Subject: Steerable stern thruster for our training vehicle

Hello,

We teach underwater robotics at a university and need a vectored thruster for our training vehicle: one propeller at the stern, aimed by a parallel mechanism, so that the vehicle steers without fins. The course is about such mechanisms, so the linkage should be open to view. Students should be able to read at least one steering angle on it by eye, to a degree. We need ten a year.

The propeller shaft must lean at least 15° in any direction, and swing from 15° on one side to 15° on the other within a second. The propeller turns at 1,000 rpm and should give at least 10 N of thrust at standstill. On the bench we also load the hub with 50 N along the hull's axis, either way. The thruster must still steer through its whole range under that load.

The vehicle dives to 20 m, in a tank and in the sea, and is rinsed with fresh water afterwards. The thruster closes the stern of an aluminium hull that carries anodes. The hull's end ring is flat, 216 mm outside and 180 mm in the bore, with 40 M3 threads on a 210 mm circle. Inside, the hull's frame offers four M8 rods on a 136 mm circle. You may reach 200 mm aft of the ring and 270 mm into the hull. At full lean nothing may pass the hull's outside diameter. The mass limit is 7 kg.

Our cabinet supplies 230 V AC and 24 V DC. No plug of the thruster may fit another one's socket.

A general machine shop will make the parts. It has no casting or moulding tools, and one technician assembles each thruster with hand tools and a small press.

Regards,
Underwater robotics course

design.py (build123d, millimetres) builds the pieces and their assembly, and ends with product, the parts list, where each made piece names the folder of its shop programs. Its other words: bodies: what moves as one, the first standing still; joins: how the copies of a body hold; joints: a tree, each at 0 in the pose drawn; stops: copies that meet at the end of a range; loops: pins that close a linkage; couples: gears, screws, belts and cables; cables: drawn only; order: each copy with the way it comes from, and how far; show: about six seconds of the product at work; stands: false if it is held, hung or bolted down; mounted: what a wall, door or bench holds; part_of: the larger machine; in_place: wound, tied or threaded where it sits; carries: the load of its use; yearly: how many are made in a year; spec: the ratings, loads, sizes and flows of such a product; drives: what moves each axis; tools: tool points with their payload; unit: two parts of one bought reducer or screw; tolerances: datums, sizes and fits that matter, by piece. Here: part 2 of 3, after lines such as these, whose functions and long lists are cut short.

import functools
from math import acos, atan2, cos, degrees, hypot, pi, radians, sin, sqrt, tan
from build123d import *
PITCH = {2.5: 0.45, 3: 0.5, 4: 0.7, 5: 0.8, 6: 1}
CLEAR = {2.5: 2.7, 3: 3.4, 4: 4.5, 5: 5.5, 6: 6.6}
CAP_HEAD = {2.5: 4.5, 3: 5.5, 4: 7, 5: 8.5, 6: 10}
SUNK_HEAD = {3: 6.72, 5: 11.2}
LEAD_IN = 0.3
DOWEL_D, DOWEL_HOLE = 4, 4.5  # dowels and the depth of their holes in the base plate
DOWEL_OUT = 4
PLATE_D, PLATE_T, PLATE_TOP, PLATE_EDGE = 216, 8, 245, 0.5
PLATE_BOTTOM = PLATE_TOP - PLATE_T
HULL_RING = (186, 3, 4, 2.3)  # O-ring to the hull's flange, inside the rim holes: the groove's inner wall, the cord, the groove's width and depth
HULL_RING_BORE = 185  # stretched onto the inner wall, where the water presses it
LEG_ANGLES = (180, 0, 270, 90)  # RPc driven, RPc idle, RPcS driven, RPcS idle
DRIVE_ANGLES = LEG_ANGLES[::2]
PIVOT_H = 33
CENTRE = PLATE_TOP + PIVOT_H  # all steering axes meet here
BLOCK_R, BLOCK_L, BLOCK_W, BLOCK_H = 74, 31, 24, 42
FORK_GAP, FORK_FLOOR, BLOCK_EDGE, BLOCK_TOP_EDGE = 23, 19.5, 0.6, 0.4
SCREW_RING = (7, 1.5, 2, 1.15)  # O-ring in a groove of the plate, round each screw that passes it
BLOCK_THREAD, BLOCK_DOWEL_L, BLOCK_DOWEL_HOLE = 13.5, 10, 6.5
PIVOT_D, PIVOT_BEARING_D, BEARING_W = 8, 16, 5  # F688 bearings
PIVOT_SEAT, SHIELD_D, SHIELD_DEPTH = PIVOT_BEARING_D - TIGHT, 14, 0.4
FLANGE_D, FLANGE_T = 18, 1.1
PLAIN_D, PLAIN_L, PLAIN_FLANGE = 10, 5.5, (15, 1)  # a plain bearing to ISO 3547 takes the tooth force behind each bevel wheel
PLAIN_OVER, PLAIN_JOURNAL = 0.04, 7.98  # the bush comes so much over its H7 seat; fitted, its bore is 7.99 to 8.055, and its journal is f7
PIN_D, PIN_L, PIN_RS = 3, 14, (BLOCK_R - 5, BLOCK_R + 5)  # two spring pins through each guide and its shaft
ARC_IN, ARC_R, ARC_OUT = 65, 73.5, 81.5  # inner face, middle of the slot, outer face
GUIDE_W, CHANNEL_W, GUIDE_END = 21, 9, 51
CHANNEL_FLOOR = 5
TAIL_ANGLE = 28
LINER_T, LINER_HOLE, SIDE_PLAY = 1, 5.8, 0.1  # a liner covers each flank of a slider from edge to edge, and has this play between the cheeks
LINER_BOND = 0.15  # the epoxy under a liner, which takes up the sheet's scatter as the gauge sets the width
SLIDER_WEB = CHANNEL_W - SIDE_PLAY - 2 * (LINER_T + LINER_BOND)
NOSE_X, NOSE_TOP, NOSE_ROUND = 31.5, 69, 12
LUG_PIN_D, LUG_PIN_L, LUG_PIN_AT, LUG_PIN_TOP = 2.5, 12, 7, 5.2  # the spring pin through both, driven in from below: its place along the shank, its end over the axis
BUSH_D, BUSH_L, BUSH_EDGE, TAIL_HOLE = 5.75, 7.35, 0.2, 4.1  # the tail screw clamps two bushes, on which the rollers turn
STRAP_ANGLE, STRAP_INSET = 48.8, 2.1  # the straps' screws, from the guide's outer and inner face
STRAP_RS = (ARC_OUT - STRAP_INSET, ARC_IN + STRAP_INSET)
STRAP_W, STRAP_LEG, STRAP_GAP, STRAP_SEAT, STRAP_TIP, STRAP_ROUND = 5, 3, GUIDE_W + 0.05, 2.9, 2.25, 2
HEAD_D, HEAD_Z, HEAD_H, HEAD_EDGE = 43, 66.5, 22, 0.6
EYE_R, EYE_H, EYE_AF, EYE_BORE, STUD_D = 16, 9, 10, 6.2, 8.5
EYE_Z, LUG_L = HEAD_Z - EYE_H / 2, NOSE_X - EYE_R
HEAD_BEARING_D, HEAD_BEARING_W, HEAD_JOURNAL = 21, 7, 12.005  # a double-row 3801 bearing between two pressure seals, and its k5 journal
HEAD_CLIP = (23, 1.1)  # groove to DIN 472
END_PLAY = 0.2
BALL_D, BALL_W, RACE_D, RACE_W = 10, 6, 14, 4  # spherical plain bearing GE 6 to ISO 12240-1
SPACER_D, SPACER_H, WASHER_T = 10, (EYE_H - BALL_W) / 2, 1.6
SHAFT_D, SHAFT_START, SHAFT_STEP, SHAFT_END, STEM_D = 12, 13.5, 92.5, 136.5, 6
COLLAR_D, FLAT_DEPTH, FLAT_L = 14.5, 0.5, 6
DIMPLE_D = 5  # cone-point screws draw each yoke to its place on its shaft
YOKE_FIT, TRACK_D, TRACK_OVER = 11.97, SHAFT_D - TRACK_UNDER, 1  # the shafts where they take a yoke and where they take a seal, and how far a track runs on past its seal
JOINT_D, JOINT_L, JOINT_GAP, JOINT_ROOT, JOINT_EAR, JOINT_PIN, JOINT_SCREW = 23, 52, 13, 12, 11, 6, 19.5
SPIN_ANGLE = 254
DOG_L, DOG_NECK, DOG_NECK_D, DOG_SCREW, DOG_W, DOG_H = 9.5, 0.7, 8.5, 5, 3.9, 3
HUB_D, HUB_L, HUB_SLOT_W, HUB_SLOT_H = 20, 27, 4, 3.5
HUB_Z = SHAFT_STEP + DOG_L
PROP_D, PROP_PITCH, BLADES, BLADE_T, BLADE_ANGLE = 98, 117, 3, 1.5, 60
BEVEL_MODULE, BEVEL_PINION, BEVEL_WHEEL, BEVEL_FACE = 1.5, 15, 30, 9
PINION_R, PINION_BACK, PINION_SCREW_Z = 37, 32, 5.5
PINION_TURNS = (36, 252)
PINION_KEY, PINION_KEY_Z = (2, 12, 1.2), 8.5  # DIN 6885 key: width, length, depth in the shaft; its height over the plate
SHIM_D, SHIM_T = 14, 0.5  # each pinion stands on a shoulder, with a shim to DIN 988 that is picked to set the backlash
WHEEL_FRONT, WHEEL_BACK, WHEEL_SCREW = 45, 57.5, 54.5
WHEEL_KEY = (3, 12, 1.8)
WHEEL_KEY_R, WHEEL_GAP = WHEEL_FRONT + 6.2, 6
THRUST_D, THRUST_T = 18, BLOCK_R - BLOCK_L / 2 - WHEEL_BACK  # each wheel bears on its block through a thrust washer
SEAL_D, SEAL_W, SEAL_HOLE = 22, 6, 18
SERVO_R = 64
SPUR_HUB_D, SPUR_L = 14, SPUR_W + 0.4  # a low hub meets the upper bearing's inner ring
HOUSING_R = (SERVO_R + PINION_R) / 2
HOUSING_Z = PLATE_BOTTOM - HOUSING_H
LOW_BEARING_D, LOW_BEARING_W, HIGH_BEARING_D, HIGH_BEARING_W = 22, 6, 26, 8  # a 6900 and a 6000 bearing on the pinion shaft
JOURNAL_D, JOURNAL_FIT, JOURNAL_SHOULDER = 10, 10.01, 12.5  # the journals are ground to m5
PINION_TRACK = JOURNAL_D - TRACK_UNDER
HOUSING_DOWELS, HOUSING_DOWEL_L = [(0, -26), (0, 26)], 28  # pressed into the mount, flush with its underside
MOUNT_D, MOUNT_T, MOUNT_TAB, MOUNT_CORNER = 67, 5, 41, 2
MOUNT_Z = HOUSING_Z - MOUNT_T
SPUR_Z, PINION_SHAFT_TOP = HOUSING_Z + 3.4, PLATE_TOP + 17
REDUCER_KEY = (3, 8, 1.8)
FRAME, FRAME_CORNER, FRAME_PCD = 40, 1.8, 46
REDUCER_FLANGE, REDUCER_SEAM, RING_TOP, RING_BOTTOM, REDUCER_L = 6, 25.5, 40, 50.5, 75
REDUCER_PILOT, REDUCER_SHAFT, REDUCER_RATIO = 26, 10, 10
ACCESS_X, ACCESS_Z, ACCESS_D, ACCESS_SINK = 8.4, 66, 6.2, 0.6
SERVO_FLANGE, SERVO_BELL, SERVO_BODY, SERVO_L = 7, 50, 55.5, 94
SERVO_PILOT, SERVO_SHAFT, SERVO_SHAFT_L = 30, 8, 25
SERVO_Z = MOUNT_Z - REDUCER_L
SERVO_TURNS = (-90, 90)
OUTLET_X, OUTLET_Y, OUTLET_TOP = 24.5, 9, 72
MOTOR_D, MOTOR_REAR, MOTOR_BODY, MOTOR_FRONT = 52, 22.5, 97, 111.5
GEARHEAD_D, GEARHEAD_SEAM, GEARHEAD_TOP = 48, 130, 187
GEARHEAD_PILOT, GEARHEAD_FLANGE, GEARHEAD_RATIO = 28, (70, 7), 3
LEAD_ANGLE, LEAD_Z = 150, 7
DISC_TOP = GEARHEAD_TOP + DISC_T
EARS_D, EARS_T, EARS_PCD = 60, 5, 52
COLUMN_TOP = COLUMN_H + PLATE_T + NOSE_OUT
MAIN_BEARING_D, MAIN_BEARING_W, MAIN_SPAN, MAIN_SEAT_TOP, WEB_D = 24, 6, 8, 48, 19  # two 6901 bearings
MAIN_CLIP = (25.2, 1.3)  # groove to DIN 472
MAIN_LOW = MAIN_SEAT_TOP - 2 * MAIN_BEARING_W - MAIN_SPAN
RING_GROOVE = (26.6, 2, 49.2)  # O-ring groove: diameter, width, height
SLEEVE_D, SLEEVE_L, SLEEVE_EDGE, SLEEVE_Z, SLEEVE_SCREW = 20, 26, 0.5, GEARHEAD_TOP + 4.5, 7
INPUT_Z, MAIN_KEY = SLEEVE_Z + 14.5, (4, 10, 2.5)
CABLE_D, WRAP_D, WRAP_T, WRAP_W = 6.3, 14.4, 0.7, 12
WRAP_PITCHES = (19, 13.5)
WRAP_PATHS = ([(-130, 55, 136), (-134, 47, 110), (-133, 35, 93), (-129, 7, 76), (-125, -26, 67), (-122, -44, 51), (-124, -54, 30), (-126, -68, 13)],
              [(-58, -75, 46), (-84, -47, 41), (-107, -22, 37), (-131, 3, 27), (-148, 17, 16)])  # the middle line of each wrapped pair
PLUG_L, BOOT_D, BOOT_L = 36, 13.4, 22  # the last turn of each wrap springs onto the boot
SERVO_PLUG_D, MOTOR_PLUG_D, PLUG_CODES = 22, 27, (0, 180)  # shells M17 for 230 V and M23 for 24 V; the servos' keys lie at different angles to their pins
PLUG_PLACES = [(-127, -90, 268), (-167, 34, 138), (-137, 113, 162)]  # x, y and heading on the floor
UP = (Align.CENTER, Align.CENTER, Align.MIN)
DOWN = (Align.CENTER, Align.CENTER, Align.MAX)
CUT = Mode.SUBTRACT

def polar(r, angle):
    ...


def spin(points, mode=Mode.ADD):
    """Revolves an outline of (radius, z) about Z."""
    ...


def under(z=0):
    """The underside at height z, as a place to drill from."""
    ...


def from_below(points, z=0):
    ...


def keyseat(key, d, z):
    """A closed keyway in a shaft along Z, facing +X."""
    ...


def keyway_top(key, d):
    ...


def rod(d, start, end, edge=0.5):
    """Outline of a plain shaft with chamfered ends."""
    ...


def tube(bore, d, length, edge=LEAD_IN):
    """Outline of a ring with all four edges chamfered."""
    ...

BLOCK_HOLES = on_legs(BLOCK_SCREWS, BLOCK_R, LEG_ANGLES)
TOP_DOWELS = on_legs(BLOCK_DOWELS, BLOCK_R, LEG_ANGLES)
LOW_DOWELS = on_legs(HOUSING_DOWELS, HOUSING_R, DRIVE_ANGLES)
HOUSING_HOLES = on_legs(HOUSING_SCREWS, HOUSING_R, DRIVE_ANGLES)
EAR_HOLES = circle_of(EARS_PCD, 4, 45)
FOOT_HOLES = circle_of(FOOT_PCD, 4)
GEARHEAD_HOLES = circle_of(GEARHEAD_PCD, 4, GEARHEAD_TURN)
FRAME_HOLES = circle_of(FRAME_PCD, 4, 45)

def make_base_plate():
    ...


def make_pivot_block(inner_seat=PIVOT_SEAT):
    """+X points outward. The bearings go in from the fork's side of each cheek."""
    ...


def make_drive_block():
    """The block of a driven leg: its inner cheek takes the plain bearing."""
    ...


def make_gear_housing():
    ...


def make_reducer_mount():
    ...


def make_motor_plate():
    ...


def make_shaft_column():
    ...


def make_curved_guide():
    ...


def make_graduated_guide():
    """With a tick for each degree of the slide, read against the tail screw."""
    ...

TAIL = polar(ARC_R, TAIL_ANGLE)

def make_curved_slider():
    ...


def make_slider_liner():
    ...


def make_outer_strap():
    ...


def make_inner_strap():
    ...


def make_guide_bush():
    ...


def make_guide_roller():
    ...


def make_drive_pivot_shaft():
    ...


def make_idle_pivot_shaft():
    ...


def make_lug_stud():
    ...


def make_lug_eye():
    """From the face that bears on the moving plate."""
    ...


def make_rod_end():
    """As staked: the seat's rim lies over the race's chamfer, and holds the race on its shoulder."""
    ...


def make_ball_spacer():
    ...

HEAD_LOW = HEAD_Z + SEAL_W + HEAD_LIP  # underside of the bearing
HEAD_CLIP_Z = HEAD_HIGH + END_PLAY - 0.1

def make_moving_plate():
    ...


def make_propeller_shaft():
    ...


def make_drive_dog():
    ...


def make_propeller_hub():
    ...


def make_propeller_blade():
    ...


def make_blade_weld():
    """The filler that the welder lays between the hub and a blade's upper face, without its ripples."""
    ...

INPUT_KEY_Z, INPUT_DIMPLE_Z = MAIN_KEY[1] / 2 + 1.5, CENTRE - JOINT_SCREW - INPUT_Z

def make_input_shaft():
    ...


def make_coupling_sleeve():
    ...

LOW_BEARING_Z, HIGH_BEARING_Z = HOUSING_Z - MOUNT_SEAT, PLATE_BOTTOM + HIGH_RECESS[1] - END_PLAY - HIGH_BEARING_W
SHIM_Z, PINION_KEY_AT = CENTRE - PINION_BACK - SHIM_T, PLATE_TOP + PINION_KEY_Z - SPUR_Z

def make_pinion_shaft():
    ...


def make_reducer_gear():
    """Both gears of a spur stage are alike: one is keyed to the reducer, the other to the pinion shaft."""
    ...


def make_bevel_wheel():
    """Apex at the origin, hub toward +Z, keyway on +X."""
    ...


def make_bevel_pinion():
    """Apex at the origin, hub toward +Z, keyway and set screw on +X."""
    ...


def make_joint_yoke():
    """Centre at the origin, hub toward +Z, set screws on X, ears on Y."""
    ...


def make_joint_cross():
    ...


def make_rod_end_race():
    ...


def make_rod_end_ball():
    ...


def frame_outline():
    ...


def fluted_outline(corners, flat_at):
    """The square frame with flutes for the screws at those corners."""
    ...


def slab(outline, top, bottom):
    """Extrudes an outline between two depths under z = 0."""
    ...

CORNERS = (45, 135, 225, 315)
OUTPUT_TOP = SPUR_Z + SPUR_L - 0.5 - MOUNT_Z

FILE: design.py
OUTPUT_KEY_Z = SPUR_Z + SPUR_L / 2 - 0.3 - MOUNT_Z


def make_reducer_housing():
    with BuildPart() as housing:
        slab(frame_outline(), 0, REDUCER_FLANGE)
        slab(fluted_outline(CORNERS, 21.7), REDUCER_FLANGE, REDUCER_SEAM)
        chamfer(housing.edges().group_by(Axis.Z)[0], 0.3)
        Cylinder(REDUCER_PILOT / 2 - 0.02, 2, align=UP)
        with from_below([(0, 0)], -REDUCER_SEAM):
            CounterBoreHole(17 / 2, 31 / 2, 12)
        with Locations(*FRAME_HOLES):
            Hole(3 / 2)
    return housing.part


def make_reducer_ring_gear():
    with BuildPart() as ring:
        slab(fluted_outline(CORNERS, 21.7), REDUCER_SEAM, RING_TOP)
        Hole(31 / 2)
    return ring.part


def make_reducer_end_ring():
    with BuildPart() as ring:
        slab(frame_outline(), RING_TOP, RING_BOTTOM)
        with from_below([(0, 0)], -RING_BOTTOM):
            CounterBoreHole(12 / 2, 19 / 2, 7)
        with Locations(*[(x, y, -RING_TOP) for x, y in FRAME_HOLES]):
            CounterBoreHole(CLEAR[3] / 2, 3.1, 3.5)
    return ring.part


def make_reducer_adapter():
    with BuildPart() as adapter:
        slab(frame_outline(), RING_BOTTOM, REDUCER_L)
        chamfer(adapter.edges().group_by(Axis.Z)[0], 0.3)
        with from_below([(0, 0)], -REDUCER_L):
            CounterBoreHole(13 / 2, SERVO_PILOT / 2, REDUCER_L - RING_BOTTOM - 3)
        with Locations(*[Rot(0, 0, a) * Location((FRAME / 2, ACCESS_X, -ACCESS_Z), (0, 90, 0)) for a in (0, 90, 180, 270)]):
            CounterSinkHole(ACCESS_D / 2, ACCESS_D / 2 + ACCESS_SINK, FRAME / 2, 90)
        with Locations(Location((FRAME / 2, -9.5, 2.5 - REDUCER_L), (0, 90, 0))):
            Hole(1.5, 1.5)
        with from_below(FRAME_HOLES, -REDUCER_L):
            Hole(4 / 2, 9)
        with Locations(*[(x, y, -RING_TOP - 3.5) for x, y in FRAME_HOLES]):  # the four tie screws
            Cylinder(3 / 2, RING_BOTTOM - RING_TOP, align=DOWN)
            Cylinder(CAP_HEAD[3] / 2, 3, align=UP)
        with BuildSketch(Plane.XY.offset(-RING_TOP - 0.5)):
            with Locations(*FRAME_HOLES):
                RegularPolygon(1.25, 6, major_radius=False)
        extrude(amount=-1.6, mode=CUT)
    return adapter.part


def make_access_plug():
    """Closes the hole through which the clamp screw is tightened."""
    with BuildPart() as plug:
        spin(rod(ACCESS_D, -3, 0, LEAD_IN))
        with PolarLocations(0, 2, angular_range=180):
            Box(3.6, 0.8, 1.5, align=DOWN, mode=CUT)
    return plug.part


def make_reducer_carrier():
    shoulder = SPUR_Z - MOUNT_Z
    with BuildPart() as carrier:
        spin([(0, 0.1 - RING_TOP), (15, 0.1 - RING_TOP), (15, 11.95 - REDUCER_SEAM), (8.48, 11.95 - REDUCER_SEAM), (8.48, 2), (6.5, 2), (6.5, shoulder), (REDUCER_SHAFT / 2, shoulder),
              (REDUCER_SHAFT / 2, OUTPUT_TOP - LEAD_IN), (REDUCER_SHAFT / 2 - LEAD_IN, OUTPUT_TOP), (0, OUTPUT_TOP)])
        keyseat(REDUCER_KEY, REDUCER_SHAFT, OUTPUT_KEY_Z)
        with Locations((0, 0, OUTPUT_TOP)):
            Hole(4 / 2, 10)
    return carrier.part


def make_reducer_sun():
    """The input shaft, with the slit hub that grips the motor's shaft."""
    with BuildPart() as sun:
        spin([(0, -RING_TOP - 0.5), (5.98, -RING_TOP - 0.5), (5.98, 6.95 - RING_BOTTOM), (9, 6.95 - RING_BOTTOM), (9, 0.05 - RING_BOTTOM), (6.4, 0.05 - RING_BOTTOM), (6.4, 5 - ACCESS_Z),
              (13.5, 5 - ACCESS_Z), (13.5, -5 - ACCESS_Z), (SERVO_SHAFT / 2, -5 - ACCESS_Z), (SERVO_SHAFT / 2, SERVO_SHAFT_L + 1 - REDUCER_L), (0, SERVO_SHAFT_L + 1 - REDUCER_L)])
        with Locations((0, 0, -ACCESS_Z)):
            Box(1, 14, 10, align=(Align.CENTER, Align.MIN, Align.CENTER), mode=CUT)
        with Locations(Location((14, ACCESS_X, -ACCESS_Z), (0, 90, 0))):
            CounterBoreHole(CLEAR[3] / 2, 3, 14 - CLAMP_HEAD, 14)
            Hole(3 / 2)
    return sun.part


SERVO_HOLES = FRAME_HOLES[::2]
CLAMP_HEAD = 6


def make_servo_stator():
    with BuildPart() as stator:
        slab(frame_outline(), 0, SERVO_FLANGE)
        slab(fluted_outline(CORNERS[::2], 22.5), SERVO_FLANGE, SERVO_BODY)
        with Locations(*[Rot(0, 0, a) * Pos(FRAME / 2, 0, -SERVO_FLANGE) for a in (0, 90, 180, 270)]):
            Box(1.8, 19, SERVO_BELL - SERVO_FLANGE, align=DOWN, mode=CUT)
        Cylinder(SERVO_PILOT / 2 - 0.02, 2.5, align=UP)
        with Locations((0, 0, -9)):
            Cylinder(10, 40, align=DOWN, mode=CUT)
        Hole(SERVO_SHAFT / 2 + 0.03)
        with Locations(*SERVO_HOLES):
            Hole(CLEAR[4] / 2)
    return stator.part


def make_servo_encoder():
    """The rear cap with the encoder, and the outlets of both cables on +X."""
    with BuildPart() as cap:
        slab(fluted_outline(CORNERS[::2], 22.5), SERVO_BODY, SERVO_L)
        chamfer(cap.edges().group_by(Axis.Z)[0], 0.8)
        with Locations((0, 0, -SERVO_BODY)):
            Cylinder(15, 30, align=DOWN, mode=CUT)
        with Locations((FRAME / 2, 0, -OUTLET_TOP)):
            Box(9, 28, 17, align=(Align.MIN, Align.CENTER, Align.MAX))
        chamfer(cap.edges().group_by(Axis.X)[-1], 1.5)
        with Locations(*[(OUTLET_X, s * OUTLET_Y, -OUTLET_TOP) for s in (-1, 1)]):
            Cylinder(4.2, 3, align=UP)
    return cap.part


def make_servo_rotor():
    r = SERVO_SHAFT / 2
    with BuildPart() as rotor:
        spin([(0, -72), (13, -72), (13, -70), (r, -70), (r, -48.95), (9.6, -48.95), (9.6, -9.05), (r, -9.05), (r, SERVO_SHAFT_L - 0.5), (r - 0.5, SERVO_SHAFT_L), (0, SERVO_SHAFT_L)])
    return rotor.part


def make_motor_rear_cap():
    with BuildPart() as cap:
        spin(rod(MOTOR_D, 0, MOTOR_REAR, 0.4))
        with Locations((0, 0, MOTOR_REAR)):
            Hole(4, 10)
        with Locations(Rot(0, 0, LEAD_ANGLE) * Location((MOTOR_D / 2 - 2, 0, LEAD_Z), (0, 90, 0))):
            Cylinder(5.5, 4, align=UP)
    return cap.part


def make_motor_stator():
    with BuildPart() as stator:
        spin(tube(27, MOTOR_D - 0.4, MOTOR_BODY - MOTOR_REAR))
    return stator.part


def make_motor_front_cap():
    height = MOTOR_FRONT - MOTOR_BODY
    with BuildPart() as cap:
        spin(tube(8, MOTOR_D, height, 0.6))
        with Locations((0, 0, height)), PolarLocations(MOTOR_D / 2 - 2, 4, 42):
            Box(7, 7, 3, align=DOWN, mode=CUT)
            with Locations((-0.8, 0, -3)):
                Cylinder(2.4, 2.2, align=UP)  # heads of the tie screws
    return cap.part


def make_motor_rotor():
    with BuildPart() as rotor:
        spin([(0, MOTOR_REAR - 9), (3.97, MOTOR_REAR - 9), (3.97, MOTOR_REAR + 0.05), (13, MOTOR_REAR + 0.05), (13, MOTOR_BODY - 0.05), (3.97, MOTOR_BODY - 0.05),
              (3.97, GEARHEAD_SEAM + 9), (0, GEARHEAD_SEAM + 9)])
    return rotor.part


def make_gearhead_adapter():
    with BuildPart() as adapter:
        spin(tube(24, GEARHEAD_D, GEARHEAD_SEAM - MOTOR_FRONT, 0.4))
    return adapter.part


def make_gearhead_housing():
    """From its front face."""
    length = GEARHEAD_TOP - GEARHEAD_SEAM
    with BuildPart() as housing:
        Cylinder(GEARHEAD_D / 2, length, align=DOWN)
        Cylinder(GEARHEAD_FLANGE[0] / 2, GEARHEAD_FLANGE[1], align=DOWN)
        Cylinder(GEARHEAD_PILOT / 2 - 0.02, 3, align=UP)
        with Locations((0, 0, -20)):
            Cylinder(18, length - 29, align=DOWN, mode=CUT)
        Hole(15 / 2)
        with Locations(*GEARHEAD_HOLES):
            Hole(CLEAR[4] / 2)
        with Locations(Rot(0, 0, 191) * Location((GEARHEAD_D / 2, 0, 5.5 - length), (0, 90, 0))):
            Hole(3.2, 2.5)
    return housing.part


def make_gearhead_carrier():
    shoulder, top = SLEEVE_Z - GEARHEAD_TOP, INPUT_Z - 1 - GEARHEAD_TOP
    with BuildPart() as carrier:
        spin([(0, -47.5), (10, -47.5), (10, -47.95), (17, -47.95), (17, -20.05), (7.48, -20.05), (7.48, shoulder), (SHAFT_D / 2, shoulder), (SHAFT_D / 2, top - 0.5), (SHAFT_D / 2 - 0.5, top), (0, top)])
        keyseat(MAIN_KEY, SHAFT_D, shoulder + SLEEVE_SCREW)
    return carrier.part


# ================================================================ Bought: standard parts


def socket(z, across, depth):
    with BuildSketch(Plane.XY.offset(z), mode=Mode.PRIVATE) as hexagon:
        RegularPolygon(across / 2, 6, major_radius=False)
    extrude(hexagon.sketch, -depth, mode=CUT)


def shank(m, length):
    return [(0, -length), (0.38 * m, -length), (m / 2, 0.12 * m - length)]


@functools.cache
def make_cap_screw(m, length):
    r = CAP_HEAD[m] / 2
    with BuildPart() as screw:
        spin(shank(m, length) + [(m / 2, 0), (r, 0), (r, 0.9 * m), (r - 0.1 * m, m), (0, m)])
        socket(m, {2.5: 2, 3: 2.5, 4: 3, 6: 5}[m], 0.55 * m)
    return screw.part


@functools.cache
def make_sunk_screw(m, length):
    with BuildPart() as screw:
        spin(shank(m, length) + [(m / 2, (m - SUNK_HEAD[m]) / 2), (SUNK_HEAD[m] / 2, 0), (0, 0)])
        socket(0, {3: 2, 5: 3}[m], 0.44 * m)
    return screw.part


@functools.cache
def make_set_screw(m, length):
    with BuildPart() as screw:
        spin(shank(m, length) + [(m / 2, 0), (0, 0)])
        socket(0, m / 2, 0.39 * length)
    return screw.part


def make_cone_screw(length):
    """M6 to ISO 4027; its point is cut off at a diameter of 1.5."""
    with BuildPart() as screw:
        spin([(0, -length), (0.75, -length), (3, 2.25 - length), (3, -0.5), (2.5, 0), (0, 0)])
        socket(0, 3, 3.5)
    return screw.part


def make_button_screw(length):
    """M4."""
    with BuildPart() as screw:
        spin(shank(4, length) + [(2, 0), (3.8, 0), (3.8, 0.33), (3.45, 0.9), (2.6, 1.65), (1.55, 2.2), (0, 2.2)])
        socket(2.2, 2.5, 1.3)
    return screw.part


def make_nut(m, across, height, collar=0):
    with BuildPart() as nut:
        with BuildSketch():
            RegularPolygon(across / 2, 6, major_radius=False)
        extrude(amount=height)
        spin([(0, 0), (across / 2, 0), (0.6 * across, 0.07 * across), (0.6 * across, height - 0.07 * across), (across / 2, height), (0, height)], Mode.INTERSECT)
        if collar:
            spin([(0, height), (0.47 * across, height), (0.4 * across, height + collar), (0, height + collar)])
        Hole(m / 2)
    return nut.part


def make_ring(bore, d, width, edge=0.1):
    with BuildPart() as ring:
        spin(tube(bore, d, width, edge))
    return ring.part


def make_flanged_ring():
    with BuildPart() as ring:
        spin(tube(11, PIVOT_BEARING_D, BEARING_W, 0.2))
        spin(tube(11, FLANGE_D, FLANGE_T, 0.1))
        with Locations(Pos(0, 0, BEARING_W), under()):  # the seals lie back from the faces
            Hole(SHIELD_D / 2, SHIELD_DEPTH)
    return ring.part


def make_plain_bearing():
    bore = PIVOT_D + 0.02
    with BuildPart() as bush:
        spin(tube(bore, PLAIN_D + PLAIN_OVER, PLAIN_L, 0.2))
        spin(tube(bore + 0.4, *PLAIN_FLANGE, 0.1))
    return bush.part


def make_dowel(d, length):
    with BuildPart() as pin:
        spin(rod(d, 0, length, LEAD_IN))
    return pin.part


def make_spring_pin(d, length):
    with BuildPart() as pin:
        spin(tube(0.6 * d, d, length, 0.2))
        Box(d, 0.4, length, align=(Align.MIN, Align.CENTER, Align.MIN), mode=CUT)
    return pin.part


def make_key(key):
    """Lies as in its keyway: along Z, from x = 0 outward."""
    with BuildPart() as bar:
        with BuildSketch(Plane.YZ):
            SlotOverall(key[1], key[0], rotation=90)
        extrude(amount=key[0])
    return bar.part


def make_circlip(groove):
    with BuildPart() as clip:
        with BuildSketch():
            Circle(groove[0] / 2)
            with Locations((0.4, 0)):
                Circle(groove[0] / 2 - 2, mode=CUT)
            Rectangle(groove[0], 4, align=(Align.MIN, Align.CENTER), mode=CUT)
        extrude(amount=groove[1] - 0.1)
    return clip.part


def make_lip_seal(bore, d, width):
    """Its open side, at z = width, faces the water."""
    a, b, wall = bore / 2, d / 2, (d - bore) / 7
    with BuildPart() as seal:
        spin([(a, 0.5), (a + 0.5, 0), (b - LEAD_IN, 0), (b, LEAD_IN), (b, width), (b - wall, width), (b - wall, wall), (a + wall, wall), (a + wall, width - 0.8), (a, width - 0.8)])
    return seal.part


def make_o_ring(bore, cord):
    with BuildPart() as ring:
        Torus((bore + cord) / 2, cord / 2)
    return ring.part


def wrap_line(k):
    """The middle line of a wrapped pair of cables, which ends on the boot of their plug."""
    plug = PLUGS[k]
    return Edge.make_spline([*map(Vector, WRAP_PATHS[k]), *[(plug * Pos(0, 0, z)).position for z in (-2, BOOT_L / 3, BOOT_L - 1)]])


def beside(line, u, turn, r):
    """A point at radius r from a line, turned about it, and the line's direction there."""
    ahead = line % u
    side = ahead.cross(Vector(3, 4, -3)).normalized()
    return line @ u + (side * cos(radians(turn)) + ahead.cross(side) * sin(radians(turn))) * r, ahead


def make_spiral_wrap(k):
    line = wrap_line(k)
    run = line.length - WRAP_W
    steps = round(run / WRAP_PITCHES[k] * 12)
    rails = [Edge.make_spline([beside(line, (shift + run * i / steps) / line.length, 30 * i, r)[0] for i in range(steps + 1)], parameters=list(range(steps + 1)))
             for shift, r in ((0, WRAP_D / 2 - WRAP_T), (WRAP_W, WRAP_D / 2 - WRAP_T), (WRAP_W, WRAP_D / 2), (0, WRAP_D / 2))]
    sides = [Face.make_surface_from_curves(a, b) for a, b in zip(rails, rails[1:] + rails[:1])]
    caps = [Face.make_surface(Wire.make_polygon([rail @ u for rail in rails])) for u in (0, 1)]
    with BuildPart() as wrap:
        add(Solid(Shell(sides + caps)).fix())
    return wrap.part


def make_plug(d, code, power_pins, pin_d):
    """A round plug for power and five signals, with its key at the angle code; its cables enter the boot at z = 0."""
    r, boot, front = d / 2, BOOT_D / 2, BOOT_L + PLUG_L
    with BuildPart() as plug:
        spin([(0, 0), (boot - 0.5, 0), (boot, 3), (boot, BOOT_L), (r - 1, BOOT_L), (r, BOOT_L + 1), (r, front - 0.5), (r - 0.5, front), (r - 1.5, front), (r - 1.5, front - 8), (0, front - 8)])
        with Locations(Rot(0, 0, code) * Pos(r - 1.5, 0, front - 8)):
            Box(2, 2, 7, align=UP)
        with Locations((0, 0, front - 8)):
            with PolarLocations(r / 2, power_pins, 20, 140, endpoint=True):
                Cylinder(pin_d / 2, 6, align=UP)
            with PolarLocations(r / 2, 5, 200, 140, endpoint=True):
                Cylinder(0.5, 6, align=UP)
    return plug.part


# ================================================================ Places

OUTWARD = Plane((0, 0, 0), (0, 0, 1), (1, 0, 0)).location  # turns Z outward and X up
FLIP = Rot(180, 0, 0)
SIDES = (1, -1)
AT_CENTRE = Pos(0, 0, CENTRE)
LEGS = [AT_CENTRE * Rot(0, 0, a) for a in LEG_ANGLES]
STATIONS = [Rot(0, 0, a) for a in DRIVE_ANGLES]
PINIONS = [s * Pos(PINION_R, 0, 0) * Rot(0, 0, turn) for s, turn in zip(STATIONS, PINION_TURNS)]
REDUCERS = [s * Pos(SERVO_R, 0, MOUNT_Z) for s in STATIONS]
CARRIERS = [r * Rot(0, 0, -turn) for r, turn in zip(REDUCERS, PINION_TURNS)]
SERVOS = [s * Pos(SERVO_R, 0, SERVO_Z) * Rot(0, 0, turn) for s, turn in zip(STATIONS, SERVO_TURNS)]
SPUN = Rot(0, 0, SPIN_ANGLE)
LOWER_YOKE = AT_CENTRE * SPUN * Rot(0, 0, -90) * FLIP
INPUT = SPUN * Rot(0, 0, -90)
STRAPS = [[leg * Rot(0, 90 - STRAP_ANGLE, 0) * Pos(0, 0, r) * Rot(0, 90 - 90 * s, 0) for leg in LEGS] for r, s in zip(STRAP_RS, SIDES)]
BEARING_CHEEKS = [(k, s) for k in range(4) for s in SIDES if s > 0 or k % 2]  # leg and cheek of each ball bearing
PIVOT_BEARINGS = [LEGS[k] * Pos(BLOCK_R, 0, 0) * Rot(0, s * 90, 0) * Pos(0, 0, FORK_GAP / 2 - FLANGE_T) for k, s in BEARING_CHEEKS]
NOSES = [leg * Pos(NOSE_X, 0, EYE_Z) * OUTWARD for leg in LEGS]
EYES = [leg * Pos(EYE_R, 0, HEAD_Z) for leg in LEGS]
LUG_GRIPS = (EYE_H, EYE_H, *[SPACER_H + BALL_W + WASHER_T] * 2)
YOKES = (LOWER_YOKE, AT_CENTRE * SPUN)
YOKE_SCREWS = [yoke * Rot(0, 0, a) for yoke in YOKES for a in (0, 180)]
BLADE_PLACES = [AT_CENTRE * SPUN * Rot(0, 0, BLADE_ANGLE + k * 360 / BLADES) * Pos(0, 0, HUB_Z + HUB_L / 2) for k in range(BLADES)]
MAIN_BEARINGS = [Pos(0, 0, DISC_TOP + z) for z in (MAIN_LOW, MAIN_SEAT_TOP - MAIN_BEARING_W)]
TAILS = [leg * Pos(TAIL[0], 0, TAIL[1]) * Rot(90, 0, 0) for leg in LEGS]  # Z points to the screw's head
TAIL_GRIP = SLIDER_WEB / 2 + BUSH_L


def set_screw(z, tip, length):
    """A set screw on +X, its tip at that distance from the axis."""
    return Pos(tip + length, 0, z) * Rot(0, 90, 0)


def key_place(key, d, z):
    return Pos(d / 2 - key[2], 0, z)


def way(place, direction):
    """A direction of a placed piece, in the product's frame."""
    return [round(v, 4) for v in (place * Pos(*direction)).position - place.position]


def spot(place, point):
    return [round(v, 2) for v in (place * Pos(*point)).position]


# Each servo's two cables rise from their outlets, loop outward and run through the wrap to the plug.
LOOPS = ([[(-56, 29, 106), (-69, 44, 137), (-85, 57, 152), (-103, 66, 160), (-121, 67, 157)], [(-74, 26, 100), (-78, 31, 125), (-89, 39, 144), (-104, 47, 153), (-119, 52, 149)]],
         [[(28, -56, 88), (40, -61, 101), (53, -75, 95), (48, -89, 81), (34, -98, 74), (14, -107, 71), (-10, -108, 68), (-34, -99, 60)],
          [(28, -78, 82), (34, -93, 92), (27, -109, 90), (15, -119, 79), (0, -121, 64), (-19, -113, 47), (-39, -96, 39)]])
PLUGS = [Pos(x, y, d / 2) * Rot(0, 0, heading) * OUTWARD for (x, y, heading), d in zip(PLUG_PLACES, (SERVO_PLUG_D, SERVO_PLUG_D, MOTOR_PLUG_D))]
LEAD_PATH = [(-40, 26, 7), (-51, 44, 8), (-63, 63, 9), (-89, 91, 10), (-116, 106, 12)]
LEADS = (("red PVC", 2.4, 1.6, 1.8), ("yellow PVC", 2.4, -1.2, 2), ("blue PVC", 2.4, 2, -1), ("grey PVC", 3.4, -1.2, -1.2))  # finish, diameter, place in the bundle


def cable(d, finish, points, ways):
    return {"d": d, "finish": finish, "through": [["frame", [round(v, 1) for v in p], [round(v, 2) for v in w]] for p, w in zip(points, ways)]}


def servo_cable(k, j):
    """j = 0: power, j = 1: encoder."""
    line = wrap_line(k)
    wrapped = [beside(line, i / 8 * (1 - (BOOT_L - 1) / line.length), 180 * (j + k + 1), CABLE_D / 2 + 0.05) for i in range(9)]
    loop = [Vector(spot(SERVOS[k], (OUTLET_X, SIDES[j] * OUTLET_Y, 3 - OUTLET_TOP))), *map(Vector, LOOPS[k][j]), wrapped[0][0]]
    ways = [((b - a).normalized() + (c - b).normalized()).normalized() for a, b, c in zip(loop, loop[1:], loop[2:])]
    return cable(CABLE_D, "black rubber", loop[:-1] + [p for p, _ in wrapped], [Vector(0, 0, 1), *ways, *[w for _, w in wrapped]])


def motor_lead(finish, d, across, up):
    start, end = Rot(0, 0, LEAD_ANGLE) * Pos(MOTOR_D / 2 + 2, 0, LEAD_Z), PLUGS[-1]
    line = [start.position, *map(Vector, LEAD_PATH), end.position]
    ways = [Vector(way(start, (1, 0, 0))), *[(c - a).normalized() for a, c in zip(line, line[2:])], Vector(way(end, (0, 0, 1)))]
    points = [p + Vector(-w.Y, w.X, 0) * across + Vector(0, 0, up) for p, w in zip(line, ways)]
    return cable(d, finish, points, ways)


if __name__ == "__main__":
    block, drive_block, guide, slider = make_pivot_block(), make_drive_block(), make_curved_guide(), make_curved_slider()
    liner, bush, roller, race, spacer = make_slider_liner(), make_guide_bush(), make_guide_roller(), make_rod_end_race(), make_ball_spacer()
    outer_strap, inner_strap, drive_shaft, idle_shaft = make_outer_strap(), make_inner_strap(), make_drive_pivot_shaft(), make_idle_pivot_shaft()
    stud, eye, rod_end, ball, yoke = make_lug_stud(), make_lug_eye(), make_rod_end(), make_rod_end_ball(), make_joint_yoke()
    blade, bead = make_propeller_blade(), make_blade_weld()
    housing, mount, pinion_shaft, gear = make_gear_housing(), make_reducer_mount(), make_pinion_shaft(), make_reducer_gear()
    wheel, pinion, seal, plain_bearing = make_bevel_wheel(), make_bevel_pinion(), make_lip_seal(PINION_TRACK, SEAL_D, SEAL_W), make_plain_bearing()
    reducer, ring_gear, end_ring, adapter = make_reducer_housing(), make_reducer_ring_gear(), make_reducer_end_ring(), make_reducer_adapter()
    carrier, sun, stator, encoder, rotor = make_reducer_carrier(), make_reducer_sun(), make_servo_stator(), make_servo_encoder(), make_servo_rotor()
    inner_688, flanged_688 = make_ring(PIVOT_D, 10.6, BEARING_W), make_flanged_ring()
    inner_6900, outer_6900 = make_ring(JOURNAL_D, 13.8, LOW_BEARING_W), make_ring(14.2, LOW_BEARING_D, LOW_BEARING_W, LEAD_IN)
    inner_6000, outer_6000 = make_ring(JOURNAL_D, 15.1, HIGH_BEARING_W), make_ring(15.5, HIGH_BEARING_D, HIGH_BEARING_W, LEAD_IN)

    inner_3801, outer_3801, main_seal = make_ring(SHAFT_D, 14.9, HEAD_BEARING_W), make_ring(15.3, HEAD_BEARING_D, HEAD_BEARING_W, LEAD_IN), make_lip_seal(TRACK_D, SEAL_D, SEAL_W)
    inner_6901, outer_6901 = make_ring(SHAFT_D, 15.8, MAIN_BEARING_W), make_ring(16.2, MAIN_BEARING_D, MAIN_BEARING_W, LEAD_IN)
    short_dowel, long_dowel = make_dowel(DOWEL_D, BLOCK_DOWEL_L), make_dowel(DOWEL_D, HOUSING_DOWEL_L)
    cross_pin, lug_pin, cone_screw = make_spring_pin(PIN_D, PIN_L), make_spring_pin(LUG_PIN_D, LUG_PIN_L), make_cone_screw(8)
    shim, thrust_washer, lug_washer = make_ring(PIVOT_D + 0.05, SHIM_D, SHIM_T), make_ring(PLAIN_D + 0.1, THRUST_D, THRUST_T), make_ring(6.4, 11, WASHER_T)
    wheel_key, pinion_key, reducer_key, main_key = make_key(WHEEL_KEY), make_key(PINION_KEY), make_key(REDUCER_KEY), make_key(MAIN_KEY)
    tail_screw, tail_nut, washer, screw_ring = make_button_screw(25), make_nut(4, 7, 3.2), make_ring(4.3, 12, 1), make_o_ring(*SCREW_RING[:2])

    assembly = Compound(children=[
        Pos(0, 0, PLATE_TOP) * make_base_plate(),  # Base plate-1
        *[leg * Pos(BLOCK_R, 0, -PIVOT_H) * drive_block for leg in LEGS[::2]],  # Drive block
        *[leg * Pos(BLOCK_R, 0, -PIVOT_H) * block for leg in LEGS[1::2]],  # Pivot block
        *[Pos(x, y, PLATE_TOP - DOWEL_OUT) * short_dowel for x, y in TOP_DOWELS],  # Block dowel
        *[Pos(x, y) * under(PLATE_BOTTOM) * make_sunk_screw(5, 20) for x, y in BLOCK_HOLES],  # Block screw with thread lock
        *[Pos(x, y, PLATE_TOP - SCREW_RING[3] / 2) * screw_ring for x, y in BLOCK_HOLES],  # Block O-ring
        Pos(0, 0, PLATE_BOTTOM + HULL_RING[3] - HULL_RING[1] / 2) * make_o_ring(HULL_RING_BORE, HULL_RING[1]),  # Hull O-ring-1
        *[place * flanged_688 for place in PIVOT_BEARINGS],  # Pivot bearing outer ring
        *[place * inner_688 for place in PIVOT_BEARINGS],  # Pivot bearing inner ring
        *[leg * Pos(BLOCK_R - FORK_GAP / 2 + PLAIN_FLANGE[1], 0, 0) * Rot(0, -90, 0) * plain_bearing for leg in LEGS[::2]],  # Plain bearing
        LEGS[0] * make_graduated_guide(),  # Graduated guide-1
        *[leg * guide for leg in LEGS[1:]],  # Curved guide
        *[leg * OUTWARD * drive_shaft for leg in LEGS[::2]],  # Drive pivot shaft
        *[leg * OUTWARD * idle_shaft for leg in LEGS[1::2]],  # Idle pivot shaft
        *[leg * Pos(r, 0, CHANNEL_FLOOR - 0.2 - PIN_L) * cross_pin for leg in LEGS for r in PIN_RS],  # Cross pin
        *[place * outer_strap for place in STRAPS[0]],  # Outer strap
        *[place * inner_strap for place in STRAPS[1]],  # Inner strap
        *[place * Rot(s * 90, 0, 0) * Pos(0, 0, STRAP_GAP / 2 + STRAP_LEG) * make_cap_screw(2.5, 8) for row in STRAPS for place in row for s in SIDES],  # Strap screw with thread lock
        *[leg * slider for leg in LEGS],  # Curved slider
        *[leg * Rot(90, 0, 0) * Pos(0, 0, z) * liner for leg in LEGS for z in (SLIDER_WEB / 2 + LINER_BOND, -SLIDER_WEB / 2 - LINER_BOND - LINER_T)],  # Slider liner
        *[place * Rot(90 - 90 * s, 0, 0) * Pos(0, 0, SLIDER_WEB / 2) * bush for place in TAILS for s in SIDES],  # Guide bush
        *[place * Rot(90 - 90 * s, 0, 0) * Pos(0, 0, CHANNEL_W / 2 + 0.1) * roller for place in TAILS for s in SIDES],  # Guide roller
        *[place * Pos(0, 0, TAIL_GRIP) * tail_screw for place in TAILS],  # Tail screw with thread lock
        *[place * FLIP * Pos(0, 0, TAIL_GRIP) * tail_nut for place in TAILS],  # Tail nut
        *[place * stud for place in NOSES[:2]],  # Lug stud
        *[place * Rot(0, 0, 90) * eye for place in EYES[:2]],  # Lug eye
        *[place * rod_end for place in NOSES[2:]],  # Rod end
        *[place * Location((LUG_PIN_TOP - LUG_PIN_L, 0, LUG_PIN_AT), (0, 90, 0)) * lug_pin for place in NOSES],  # Lug pin
        *[place * Pos(0, 0, -EYE_H / 2) * race for place in EYES[2:]],  # Rod end race
        *[place * Pos(0, 0, -EYE_H / 2) * ball for place in EYES[2:]],  # Rod end ball
        *[place * spacer for place in EYES[2:]],  # Ball spacer
        *[place * Pos(0, 0, -LUG_GRIPS[-1]) * lug_washer for place in EYES[2:]],  # Lug washer
        *[place * under(-grip) * make_cap_screw(6, 20) for place, grip in zip(EYES, LUG_GRIPS)],  # Lug screw with thread lock
        AT_CENTRE * Pos(0, 0, HEAD_Z) * make_moving_plate(),  # Moving plate-1
        AT_CENTRE * Pos(0, 0, HEAD_LOW) * outer_3801,  # Head bearing outer ring-1
        AT_CENTRE * Pos(0, 0, HEAD_LOW) * inner_3801,  # Head bearing inner ring-1
        AT_CENTRE * Pos(0, 0, HEAD_CLIP_Z + 0.1) * make_circlip(HEAD_CLIP),  # Head circlip-1
        AT_CENTRE * under(HEAD_Z + SEAL_W) * main_seal,  # Lower head seal-1
        AT_CENTRE * Pos(0, 0, HEAD_Z + HEAD_H - SEAL_W) * main_seal,  # Upper head seal-1
        AT_CENTRE * SPUN * make_propeller_shaft(),  # Propeller shaft-1
        AT_CENTRE * SPUN * Pos(0, 0, SHAFT_STEP) * make_drive_dog(),  # Drive dog-1
        AT_CENTRE * SPUN * set_screw(SHAFT_STEP + DOG_SCREW, STEM_D / 2 - FLAT_DEPTH, 3) * make_set_screw(4, 3),  # Dog set screw-1
        AT_CENTRE * SPUN * Pos(0, 0, HUB_Z) * make_propeller_hub(),  # Propeller hub-1
        *[place * blade for place in BLADE_PLACES],  # Propeller blade
        *[place * Rot(turn, 0, 0) * bead for place in BLADE_PLACES for turn in (0, 180)],  # Blade weld
        AT_CENTRE * SPUN * Pos(0, 0, HUB_Z + HUB_L) * make_nut(6, 10, 5.2, 1.8),  # Propeller nut-1
        *[place * yoke for place in YOKES],  # Universal joint yoke
        AT_CENTRE * SPUN * make_joint_cross(),  # Universal joint cross-1
        *[place * set_screw(JOINT_SCREW, (SHAFT_D - DIMPLE_D) / 2 + 0.75, 8) * cone_screw for place in YOKE_SCREWS],  # Yoke set screw
        INPUT * Pos(0, 0, INPUT_Z) * make_input_shaft(),  # Input shaft-1
        Pos(0, 0, DISC_TOP) * make_shaft_column(),  # Shaft column-1
        *[place * outer_6901 for place in MAIN_BEARINGS],  # Input bearing outer ring
        *[place * inner_6901 for place in MAIN_BEARINGS],  # Input bearing inner ring
        Pos(0, 0, DISC_TOP + MAIN_LOW - END_PLAY + 0.1 - MAIN_CLIP[1]) * make_circlip(MAIN_CLIP),  # Input circlip-1
        Pos(0, 0, DISC_TOP + COLUMN_TOP - SEAL_W) * main_seal,  # Input shaft seal-1
        Pos(0, 0, DISC_TOP + RING_GROOVE[2] + RING_GROOVE[1] / 2) * make_o_ring(26.5, 1.5),  # Column O-ring-1
        *[Pos(x, y) * under(PLATE_BOTTOM - EARS_T) * make_cap_screw(3, 10) for x, y in EAR_HOLES],  # Column screw with thread lock
        INPUT * Pos(0, 0, SLEEVE_Z) * make_coupling_sleeve(),  # Coupling sleeve-1
        INPUT * Rot(0, 0, 180) * set_screw(SLEEVE_Z + SLEEVE_SCREW, SHAFT_D / 2, 4) * make_set_screw(4, 4),  # Sleeve set screw-1
        *[INPUT * key_place(MAIN_KEY, SHAFT_D, z) * main_key for z in (SLEEVE_Z + SLEEVE_SCREW, INPUT_Z + INPUT_KEY_Z)],  # Sleeve key
        Pos(0, 0, GEARHEAD_TOP) * make_motor_plate(),  # Motor plate-1
        *[Pos(x, y) * under(GEARHEAD_TOP) * make_sunk_screw(3, 10) for x, y in FOOT_HOLES],  # Sunk screw with thread lock
        *[Pos(x, y) * under(GEARHEAD_TOP - GEARHEAD_FLANGE[1]) * make_cap_screw(4, 12) for x, y in GEARHEAD_HOLES],  # Motor screw with thread lock
        Pos(0, 0, GEARHEAD_TOP) * make_gearhead_housing(),  # Gearhead housing-1
        INPUT * Pos(0, 0, GEARHEAD_TOP) * make_gearhead_carrier(),  # Gearhead carrier-1
        Pos(0, 0, MOTOR_FRONT) * make_gearhead_adapter(),  # Gearhead adapter-1
        Pos(0, 0, MOTOR_BODY) * make_motor_front_cap(),  # Main motor front cap-1
        Pos(0, 0, MOTOR_REAR) * make_motor_stator(),  # Main motor stator-1
        Pos(0, 0, 0) * make_motor_rear_cap(),  # Main motor rear cap-1
        Pos(0, 0, 0) * make_motor_rotor(),  # Main motor rotor-1
        *[leg * Pos(PINION_R, 0, 0) * OUTWARD * wheel for leg in LEGS[::2]],  # Bevel wheel
        *[leg * Pos(WHEEL_BACK, 0, 0) * OUTWARD * thrust_washer for leg in LEGS[::2]],  # Wheel thrust washer
        *[leg * OUTWARD * key_place(WHEEL_KEY, PIVOT_D, WHEEL_KEY_R) * wheel_key for leg in LEGS[::2]],  # Wheel key
        *[leg * OUTWARD * set_screw(WHEEL_SCREW, keyway_top(WHEEL_KEY, PIVOT_D) - 0.2, 8) * make_set_screw(4, 8) for leg in LEGS[::2]],  # Gear set screw
        *[place * set_screw(PLATE_TOP + PINION_SCREW_Z, keyway_top(PINION_KEY, PIVOT_D) - 0.2, 8) * make_set_screw(4, 8) for place in PINIONS],  # Gear set screw
        *[place * key_place(PINION_KEY, PIVOT_D, PLATE_TOP + PINION_KEY_Z) * pinion_key for place in PINIONS],  # Pinion key
        *[place * Pos(0, 0, SHIM_Z) * shim for place in PINIONS],  # Pinion shim
        *[place * under(CENTRE) * pinion for place in PINIONS],  # Bevel pinion
        *[place * Pos(0, 0, SPUR_Z) * pinion_shaft for place in PINIONS],  # Pinion shaft
        *[place * Pos(0, 0, PLATE_TOP - SEAL_W) * seal for place in PINIONS],  # Pinion shaft seal
        *[place * Pos(0, 0, LOW_BEARING_Z) * outer_6900 for place in PINIONS],  # Lower pinion bearing outer ring
        *[place * Pos(0, 0, LOW_BEARING_Z) * inner_6900 for place in PINIONS],  # Lower pinion bearing inner ring
        *[place * Pos(0, 0, HIGH_BEARING_Z) * outer_6000 for place in PINIONS],  # Upper pinion bearing outer ring
        *[place * Pos(0, 0, HIGH_BEARING_Z) * inner_6000 for place in PINIONS],  # Upper pinion bearing inner ring
        *[s * Pos(HOUSING_R, 0, HOUSING_Z) * housing for s in STATIONS],  # Gear housing
        *[s * Pos(HOUSING_R, 0, MOUNT_Z) * mount for s in STATIONS],  # Reducer mount
        *[Pos(x, y, MOUNT_Z) * long_dowel for x, y in LOW_DOWELS],  # Housing dowel
        *[Pos(x, y) * under(MOUNT_Z) * make_cap_screw(3, 30) for x, y in HOUSING_HOLES],  # Housing screw with thread lock
        *[place * Pos(x, y, MOUNT_T) * make_sunk_screw(3, 10) for place in REDUCERS for x, y in FRAME_HOLES],  # Sunk screw with thread lock
        *[place * Pos(0, 0, SPUR_Z - MOUNT_Z) * gear for place in CARRIERS],  # Reducer gear
        *[place * Pos(0, 0, SPUR_Z) * gear for place in PINIONS],  # Reducer gear
        *[place * key_place(REDUCER_KEY, REDUCER_SHAFT, OUTPUT_KEY_Z) * reducer_key for place in CARRIERS],  # Reducer key
        *[place * key_place(REDUCER_KEY, JOURNAL_D, SPUR_Z + SPUR_L / 2) * reducer_key for place in PINIONS],  # Reducer key
        *[place * Pos(0, 0, SPUR_Z + SPUR_L - MOUNT_Z) * washer for place in CARRIERS],  # Gear washer
        *[place * Pos(0, 0, SPUR_Z + SPUR_L + 1 - MOUNT_Z) * make_cap_screw(4, 8) for place in CARRIERS],  # Gear screw with thread lock
        *[place * reducer for place in REDUCERS],  # Reducer housing
        *[place * ring_gear for place in REDUCERS],  # Reducer ring gear
        *[place * end_ring for place in REDUCERS],  # Reducer end ring
        *[place * adapter for place in REDUCERS],  # Reducer adapter
        *[place * carrier for place in CARRIERS],  # Reducer carrier
        *[place * Rot(0, 0, 90) * sun for place in REDUCERS],  # Reducer sun shaft
        *[place * Rot(0, 0, 90) * Location((CLAMP_HEAD, ACCESS_X, -ACCESS_Z), (0, 90, 0)) * make_cap_screw(3, 12) for place in REDUCERS],  # Clamp screw
        *[place * Rot(0, 0, 90) * Location((FRAME / 2 - ACCESS_SINK, ACCESS_X, -ACCESS_Z), (0, 90, 0)) * make_access_plug() for place in REDUCERS],  # Access plug
        *[place * stator for place in SERVOS],  # Servo stator
        *[place * encoder for place in SERVOS],  # Servo encoder
        *[place * rotor for place in SERVOS],  # Servo rotor
        *[place * Pos(x, y) * under(-SERVO_FLANGE) * make_cap_screw(4, 12) for place in SERVOS for x, y in SERVO_HOLES],  # Motor screw with thread lock
        Pos(0, 0, 0) * make_spiral_wrap(0),  # Left spiral wrap-1
        Pos(0, 0, 0) * make_spiral_wrap(1),  # Right spiral wrap-1
        PLUGS[0] * make_plug(SERVO_PLUG_D, PLUG_CODES[0], 4, 1.5),  # Left servo plug-1
        PLUGS[1] * make_plug(SERVO_PLUG_D, PLUG_CODES[1], 4, 1.5),  # Right servo plug-1
        PLUGS[2] * make_plug(MOTOR_PLUG_D, 0, 3, 2),  # Main motor plug-1
    ])


# ================================================================ Product

BLOCK_SCREW, STRAP_SCREW, TAIL_SCREW, LUG_SCREW = "Block screw with thread lock", "Strap screw with thread lock", "Tail screw with thread lock", "Lug screw with thread lock"
COLUMN_SCREW, SUNK_SCREW, MOTOR_SCREW = "Column screw with thread lock", "Sunk screw with thread lock", "Motor screw with thread lock"
HOUSING_SCREW, GEAR_SCREW = "Housing screw with thread lock", "Gear screw with thread lock"
SERVO = "AC servo motor 40 frame 100 W 0.32 N m 3000 rpm with encoder"
REDUCER = "planetary reducer 40 frame 10:1"
GEARMOTOR = "brushless motor 24 V 150 W 0.5 N m 3000 rpm with Hall encoder and planetary gearbox 3:1"
JOINT = "universal joint 12 x 23 x 52, stainless"
BALL_JOINT = "spherical plain bearing GE 6 ISO 12240-1 6 x 14 x 6, stainless A4, PTFE lined"
PIVOT_BEARING = "flanged ball bearing F688-2RS 8 x 16 x 5, full complement, sea-water grade X30CrMoN15-1"
HEAD_BEARING = "double-row angular contact ball bearing 3801-2RS 12 x 21 x 7, stainless"
MAIN_SEAL = "rotary shaft seal 12 x 22 x 6, pressure type BABSL with two lips, 10 bar"
ALUMINIUM, STEEL, STAINLESS, HARD_STAINLESS = "aluminium 6061-T6", "alloy steel 42CrMo4", "stainless steel 316", "stainless steel 420"
SPRING_STAINLESS, NITROGEN_STAINLESS = "stainless spring steel 301", "stainless steel X30CrMoN15-1"
DUPLEX = STAINLESS
LAMINATE = "phenolic laminate"  # the PTFE-faced woven laminate of rudder bearings (120 MPa for good, 280 briefly; friction 0.05 to 0.1)
O = [0, 0, CENTRE]
X, Y, Z, BELOW = [1, 0, 0], [0, 1, 0], [0, 0, 1], [0, 0, -1]


def copies(name, *numbers):
    return [f"{name}-{n}" for n in numbers]


GUIDES = ["Graduated guide-1", *copies("Curved guide", 1, 2, 3)]
BLOCKS = [f"{('Drive', 'Pivot')[k % 2]} block-{k // 2 + 1}" for k in range(4)]
PIVOT_SHAFTS = [f"{('Drive', 'Idle')[k % 2]} pivot shaft-{k // 2 + 1}" for k in range(4)]
LUGS = [*copies("Lug stud", 1, 2), *copies("Rod end", 1, 2)]


def nth(name, k, count):
    """The copies that belong to the k-th leg or drive, which has count of them."""
    return copies(name, *range(k * count + 1, (k + 1) * count + 1))


def made(name, material, finish, **more):
    return {name: {"folder": name.lower().replace(" ", "_"), "material": material, "finish": finish, **more}}


def standard(name, material=STAINLESS):
    return {"bought": name, "material": material, "finish": "stainless steel"}


def unit(name, finish, grams, material=STAINLESS, **more):
    return {"bought": name, "material": material, "finish": finish, "grams": grams, **more}


def thread(m, start, end, male=False):
    return {"male": male, "d": m, "pitch": PITCH[m], "from": list(start), "to": list(end)}


def flank_bands(width):
    x, z = polar(ARC_OUT - STRAP_INSET, TAIL_ANGLE)
    return [{"at": [x, s * width / 2, z], "place": 0.02} for s in SIDES]


def strap_screws(k, row):
    return nth(STRAP_SCREW, 4 * row + k, 2)


def pivot_rings(k, ring):
    return [f"Pivot bearing {ring} ring-{i + 1}" for i, (leg, _) in enumerate(BEARING_CHEEKS) if leg == k]


def guide_body(k):
    wheel_parts = [] if k % 2 else [f"{name}-{k // 2 + 1}" for name in ("Bevel wheel", "Wheel key", "Gear set screw")]
    return [GUIDES[k], f"Outer strap-{k + 1}", f"Inner strap-{k + 1}", PIVOT_SHAFTS[k], *wheel_parts, *nth("Cross pin", k, 2), *pivot_rings(k, "inner"), *strap_screws(k, 0), *strap_screws(k, 1)]


def slider_body(k):
    return [*[f"{name}-{k + 1}" for name in ("Curved slider", TAIL_SCREW, "Tail nut", "Lug pin")], LUGS[k], *[c for name in ("Slider liner", "Guide bush", "Guide roller") for c in nth(name, k, 2)]]


def drive_bodies(n):
    return {f"pinion {n}": [*[f"{name}-{n}" for name in ("Pinion shaft", "Bevel pinion", "Pinion key", "Pinion shim")], *[f"{name}-{n + 2}" for name in ("Gear set screw", "Reducer gear", "Reducer key")],
                            *[f"{level} pinion bearing inner ring-{n}" for level in ("Lower", "Upper")]],
            f"reducer output {n}": [f"{name}-{n}" for name in ("Reducer carrier", "Reducer gear", "Reducer key", "Gear washer", GEAR_SCREW)],
            f"servo rotor {n}": [f"{name}-{n}" for name in ("Servo rotor", "Reducer sun shaft", "Clamp screw")]}


def hinge(name, on, moves, at, axis, limit=None, **more):
    return {"name": name, "type": "hinge", "on": on, "moves": moves, "at": at, "axis": axis, **({"range": [-limit, limit]} if limit else {}), **more}


def drive_joints(n):
    return [hinge(f"pinion {n}", "frame", f"pinion {n}", spot(PINIONS[n - 1], (0, 0, SPUR_Z)), Z),
            hinge(f"reducer output {n}", "frame", f"reducer output {n}", spot(REDUCERS[n - 1], (0, 0, 0)), Z),
            hinge(f"servo rotor {n}", "frame", f"servo rotor {n}", spot(SERVOS[n - 1], (0, 0, 0)), Z)]


def drive_couples(n):
    return [{"follows": f"pinion {n}", "drive": f"pivot {n}", "ratio": -BEVEL_WHEEL / BEVEL_PINION, "between": [f"Bevel pinion-{n}", f"Bevel wheel-{n}"]},
            {"follows": f"reducer output {n}", "drive": f"pinion {n}", "ratio": -1, "between": copies("Reducer gear", n, n + 2)},
            {"follows": f"servo rotor {n}", "drive": f"reducer output {n}", "ratio": REDUCER_RATIO, "between": [f"Reducer sun shaft-{n}", f"Reducer carrier-{n}"], "unit": True}]


def put(names, direction=None, travel=30):
    names = [names] if isinstance(names, str) else names
    return {"put": names, "from": direction, "travel": travel} if direction else {"put": names}


def bearing(name, n):
    return [f"{name} bearing outer ring-{n}", f"{name} bearing inner ring-{n}"]


def back(direction):
    return [-v for v in direction]


def strap_steps(k, row):
    place = STRAPS[row][k]
    return [put(f"{('Outer', 'Inner')[row]} strap-{k + 1}", way(place, Z), 10), *[put(name, way(place, (0, -s, 0)), 10) for name, s in zip(strap_screws(k, row), SIDES)]]


def block_steps(k):
    """The plain bearing is pressed through the outer seat. The ball bearings are set down in the fork and pulled into their seats from outside, with a draw bolt."""
    out = way(LEGS[k], X)
    plain = [] if k % 2 else [put(f"Plain bearing-{k // 2 + 1}", out, 35)]
    balls = [{"put": bearing("Pivot", i + 1), "path": [[-8 * s * v for v in out], [0, 0, 25]]} for i, (leg, s) in enumerate(BEARING_CHEEKS) if leg == k]
    return [{"group": f"block {k + 1}", "steps": [put(BLOCKS[k]), *plain, *balls]}, put(f"@block {k + 1}", Z, 15)]


def guide_steps(k):
    """On a driven leg the wheel is set down on its pinion first, and the shaft passes through guide and wheel."""
    out, n = way(LEGS[k], X), k // 2 + 1
    wheel_down = [] if k % 2 else [put(f"Wheel thrust washer-{n}", back(out), 5), put(f"Bevel wheel-{n}", Z, 40)]
    wheel_fast = [] if k % 2 else [put(f"Wheel key-{n}", back(out), 15), put(f"Gear set screw-{n}", Z, 20)]
    return [*wheel_down, {"group": f"guide {k + 1}", "steps": [put(GUIDES[k]), *strap_steps(k, 1)]}, put(f"@guide {k + 1}", Z, 25),
            put(PIVOT_SHAFTS[k], out, 50), put(nth("Cross pin", k, 2), Z, 55), *wheel_fast]


def drive_group(n):
    key_side = way(CARRIERS[n - 1], X)
    return {"group": f"steering gear {n}", "steps": [
        {"group": f"mount {n}", "steps": [put(f"Reducer mount-{n}"), put(nth("Housing dowel", n - 1, 2), Z, 10)]},
        put([f"Reducer {name}-{n}" for name in ("housing", "ring gear", "end ring", "adapter", "carrier", "sun shaft")]), put(f"@mount {n}", Z, 20),
        put(nth(SUNK_SCREW, n, 4), Z, 15), put(f"Reducer key-{n}", key_side, 5), put(f"Reducer gear-{n}", Z, 15), put(f"Gear washer-{n}", Z, 5), put(f"{GEAR_SCREW}-{n}", Z, 12),
        {"group": f"pinion shaft {n}", "steps": [put(f"Pinion shaft-{n}"), put(f"Reducer key-{n + 2}", way(PINIONS[n - 1], X), 5), put(f"Reducer gear-{n + 2}", Z, 45),
                                                 put(bearing("Upper pinion", n), Z, 35), put(bearing("Lower pinion", n), BELOW, 8)]},
        put(f"@pinion shaft {n}", Z, 25), put(f"Gear housing-{n}", Z, 50)]}


def drive_steps(n):
    """The seal goes in from the wet side once its shaft is in place."""
    key_side = way(PINIONS[n - 1], X)
    return [drive_group(n), put(f"@steering gear {n}", BELOW, 35), put(nth(HOUSING_SCREW, n - 1, 4), BELOW, 35), put(f"Pinion shaft seal-{n}", Z, 25),
            put(f"Pinion shim-{n}", Z, 20), put(f"Pinion key-{n}", key_side, 4), put(f"Bevel pinion-{n}", Z, 20), put(f"Gear set screw-{n + 2}", key_side, 8)]


def servo_steps(n):
    return [put([f"Servo {name}-{n}" for name in ("stator", "encoder", "rotor")], BELOW, 30), put(nth(MOTOR_SCREW, n + 1, 2), BELOW, 15),
            put(f"Clamp screw-{n}", way(REDUCERS[n - 1], Y), 28), put(f"Access plug-{n}", way(REDUCERS[n - 1], Y), 6)]


def lug_group(k):
    inward, n = back(way(LEGS[k], X)), k % 2 + 1
    return {"group": f"lug {k + 1}", "steps": [put(LUGS[k]), put(f"Lug eye-{n}", inward, 5) if k < 2 else put([f"Rod end race-{n}", f"Rod end ball-{n}"], Z, 8)]}


def slider_steps(k):
    """Each slider is laid into its own guide, from outside the arc."""
    head = way(TAILS[k], Z)
    flanks = lambda name: [put(copy, direction, 8) for copy, direction in zip(nth(name, k, 2), (head, back(head)))]
    return [lug_group(k),
            {"group": f"slider {k + 1}", "steps": [put(f"Curved slider-{k + 1}"), put(f"@lug {k + 1}", back(way(LEGS[k], X)), 14), put(f"Lug pin-{k + 1}", BELOW, 45), *flanks("Slider liner")]},
            put(f"@slider {k + 1}", way(STRAPS[0][k], Z), 35), *flanks("Guide bush"), *flanks("Guide roller"),
            put(f"{TAIL_SCREW}-{k + 1}", head, 28), put(f"Tail nut-{k + 1}", back(head), 8), *strap_steps(k, 0)]


def between_legs(angle):
    """A move out through the gap that is nearest to that angle."""
    return [*[round(v, 1) for v in polar(150, 45 + 90 * (angle // 90))], 0]


def lug_screw_steps(k):
    """A rod end's screw comes with its washer."""
    screw, path = f"{LUG_SCREW}-{k + 1}", [[0, 0, -22], between_legs(LEG_ANGLES[k])]
    if k < 2:
        return [{"put": [screw], "path": path}]
    return [{"group": f"lug screw {k + 1}", "steps": [put(screw), put(f"Lug washer-{k - 1}", Z, 22)]}, {"put": [f"@lug screw {k + 1}"], "path": path}]


def yoke_screws(j):
    """The shaft is turned by hand until each screw faces a gap between the legs."""
    ways = {f"Yoke set screw-{i + 1}": way(YOKE_SCREWS[i], (9, 0, 0)) for i in (2 * j, 2 * j + 1)}
    return [{"put": [name], "path": [out, between_legs(degrees(atan2(out[1], out[0])))]} for name, out in ways.items()]


product = {
    "name": "Vectored thruster with a spherical parallel mechanism",
    "yearly": 10,
    "part_of": "underwater vehicle",
    "stands": False,
    "mounted": ["Base plate-1"],  # the hull's flange squeezes the hull O-ring by 23%; its rim screws bond the plate to the hull and to the vehicle's anodes
    "pieces": {
        **made("Base plate", ALUMINIUM, "aluminium"), **made("Pivot block", ALUMINIUM, "aluminium"), **made("Drive block", ALUMINIUM, "aluminium"),
        # The guides are bonded to the plate through their pins, shafts and ball bearings. The liners insulate the sliders, which are of one metal with their lugs and balls.
        **made("Graduated guide", ALUMINIUM, "aluminium"), **made("Curved guide", ALUMINIUM, "aluminium"), **made("Curved slider", STAINLESS, "#b4b2b3 stainless steel"),
        **made("Slider liner", LAMINATE, "#b9bbbd plastic"), **made("Guide roller", LAMINATE, "#2e2c2b plastic"),
        **made("Outer strap", DUPLEX, "#6f6557 stainless steel"), **made("Inner strap", DUPLEX, "#6f6557 stainless steel"),
        **made("Guide bush", STAINLESS, "stainless steel"),
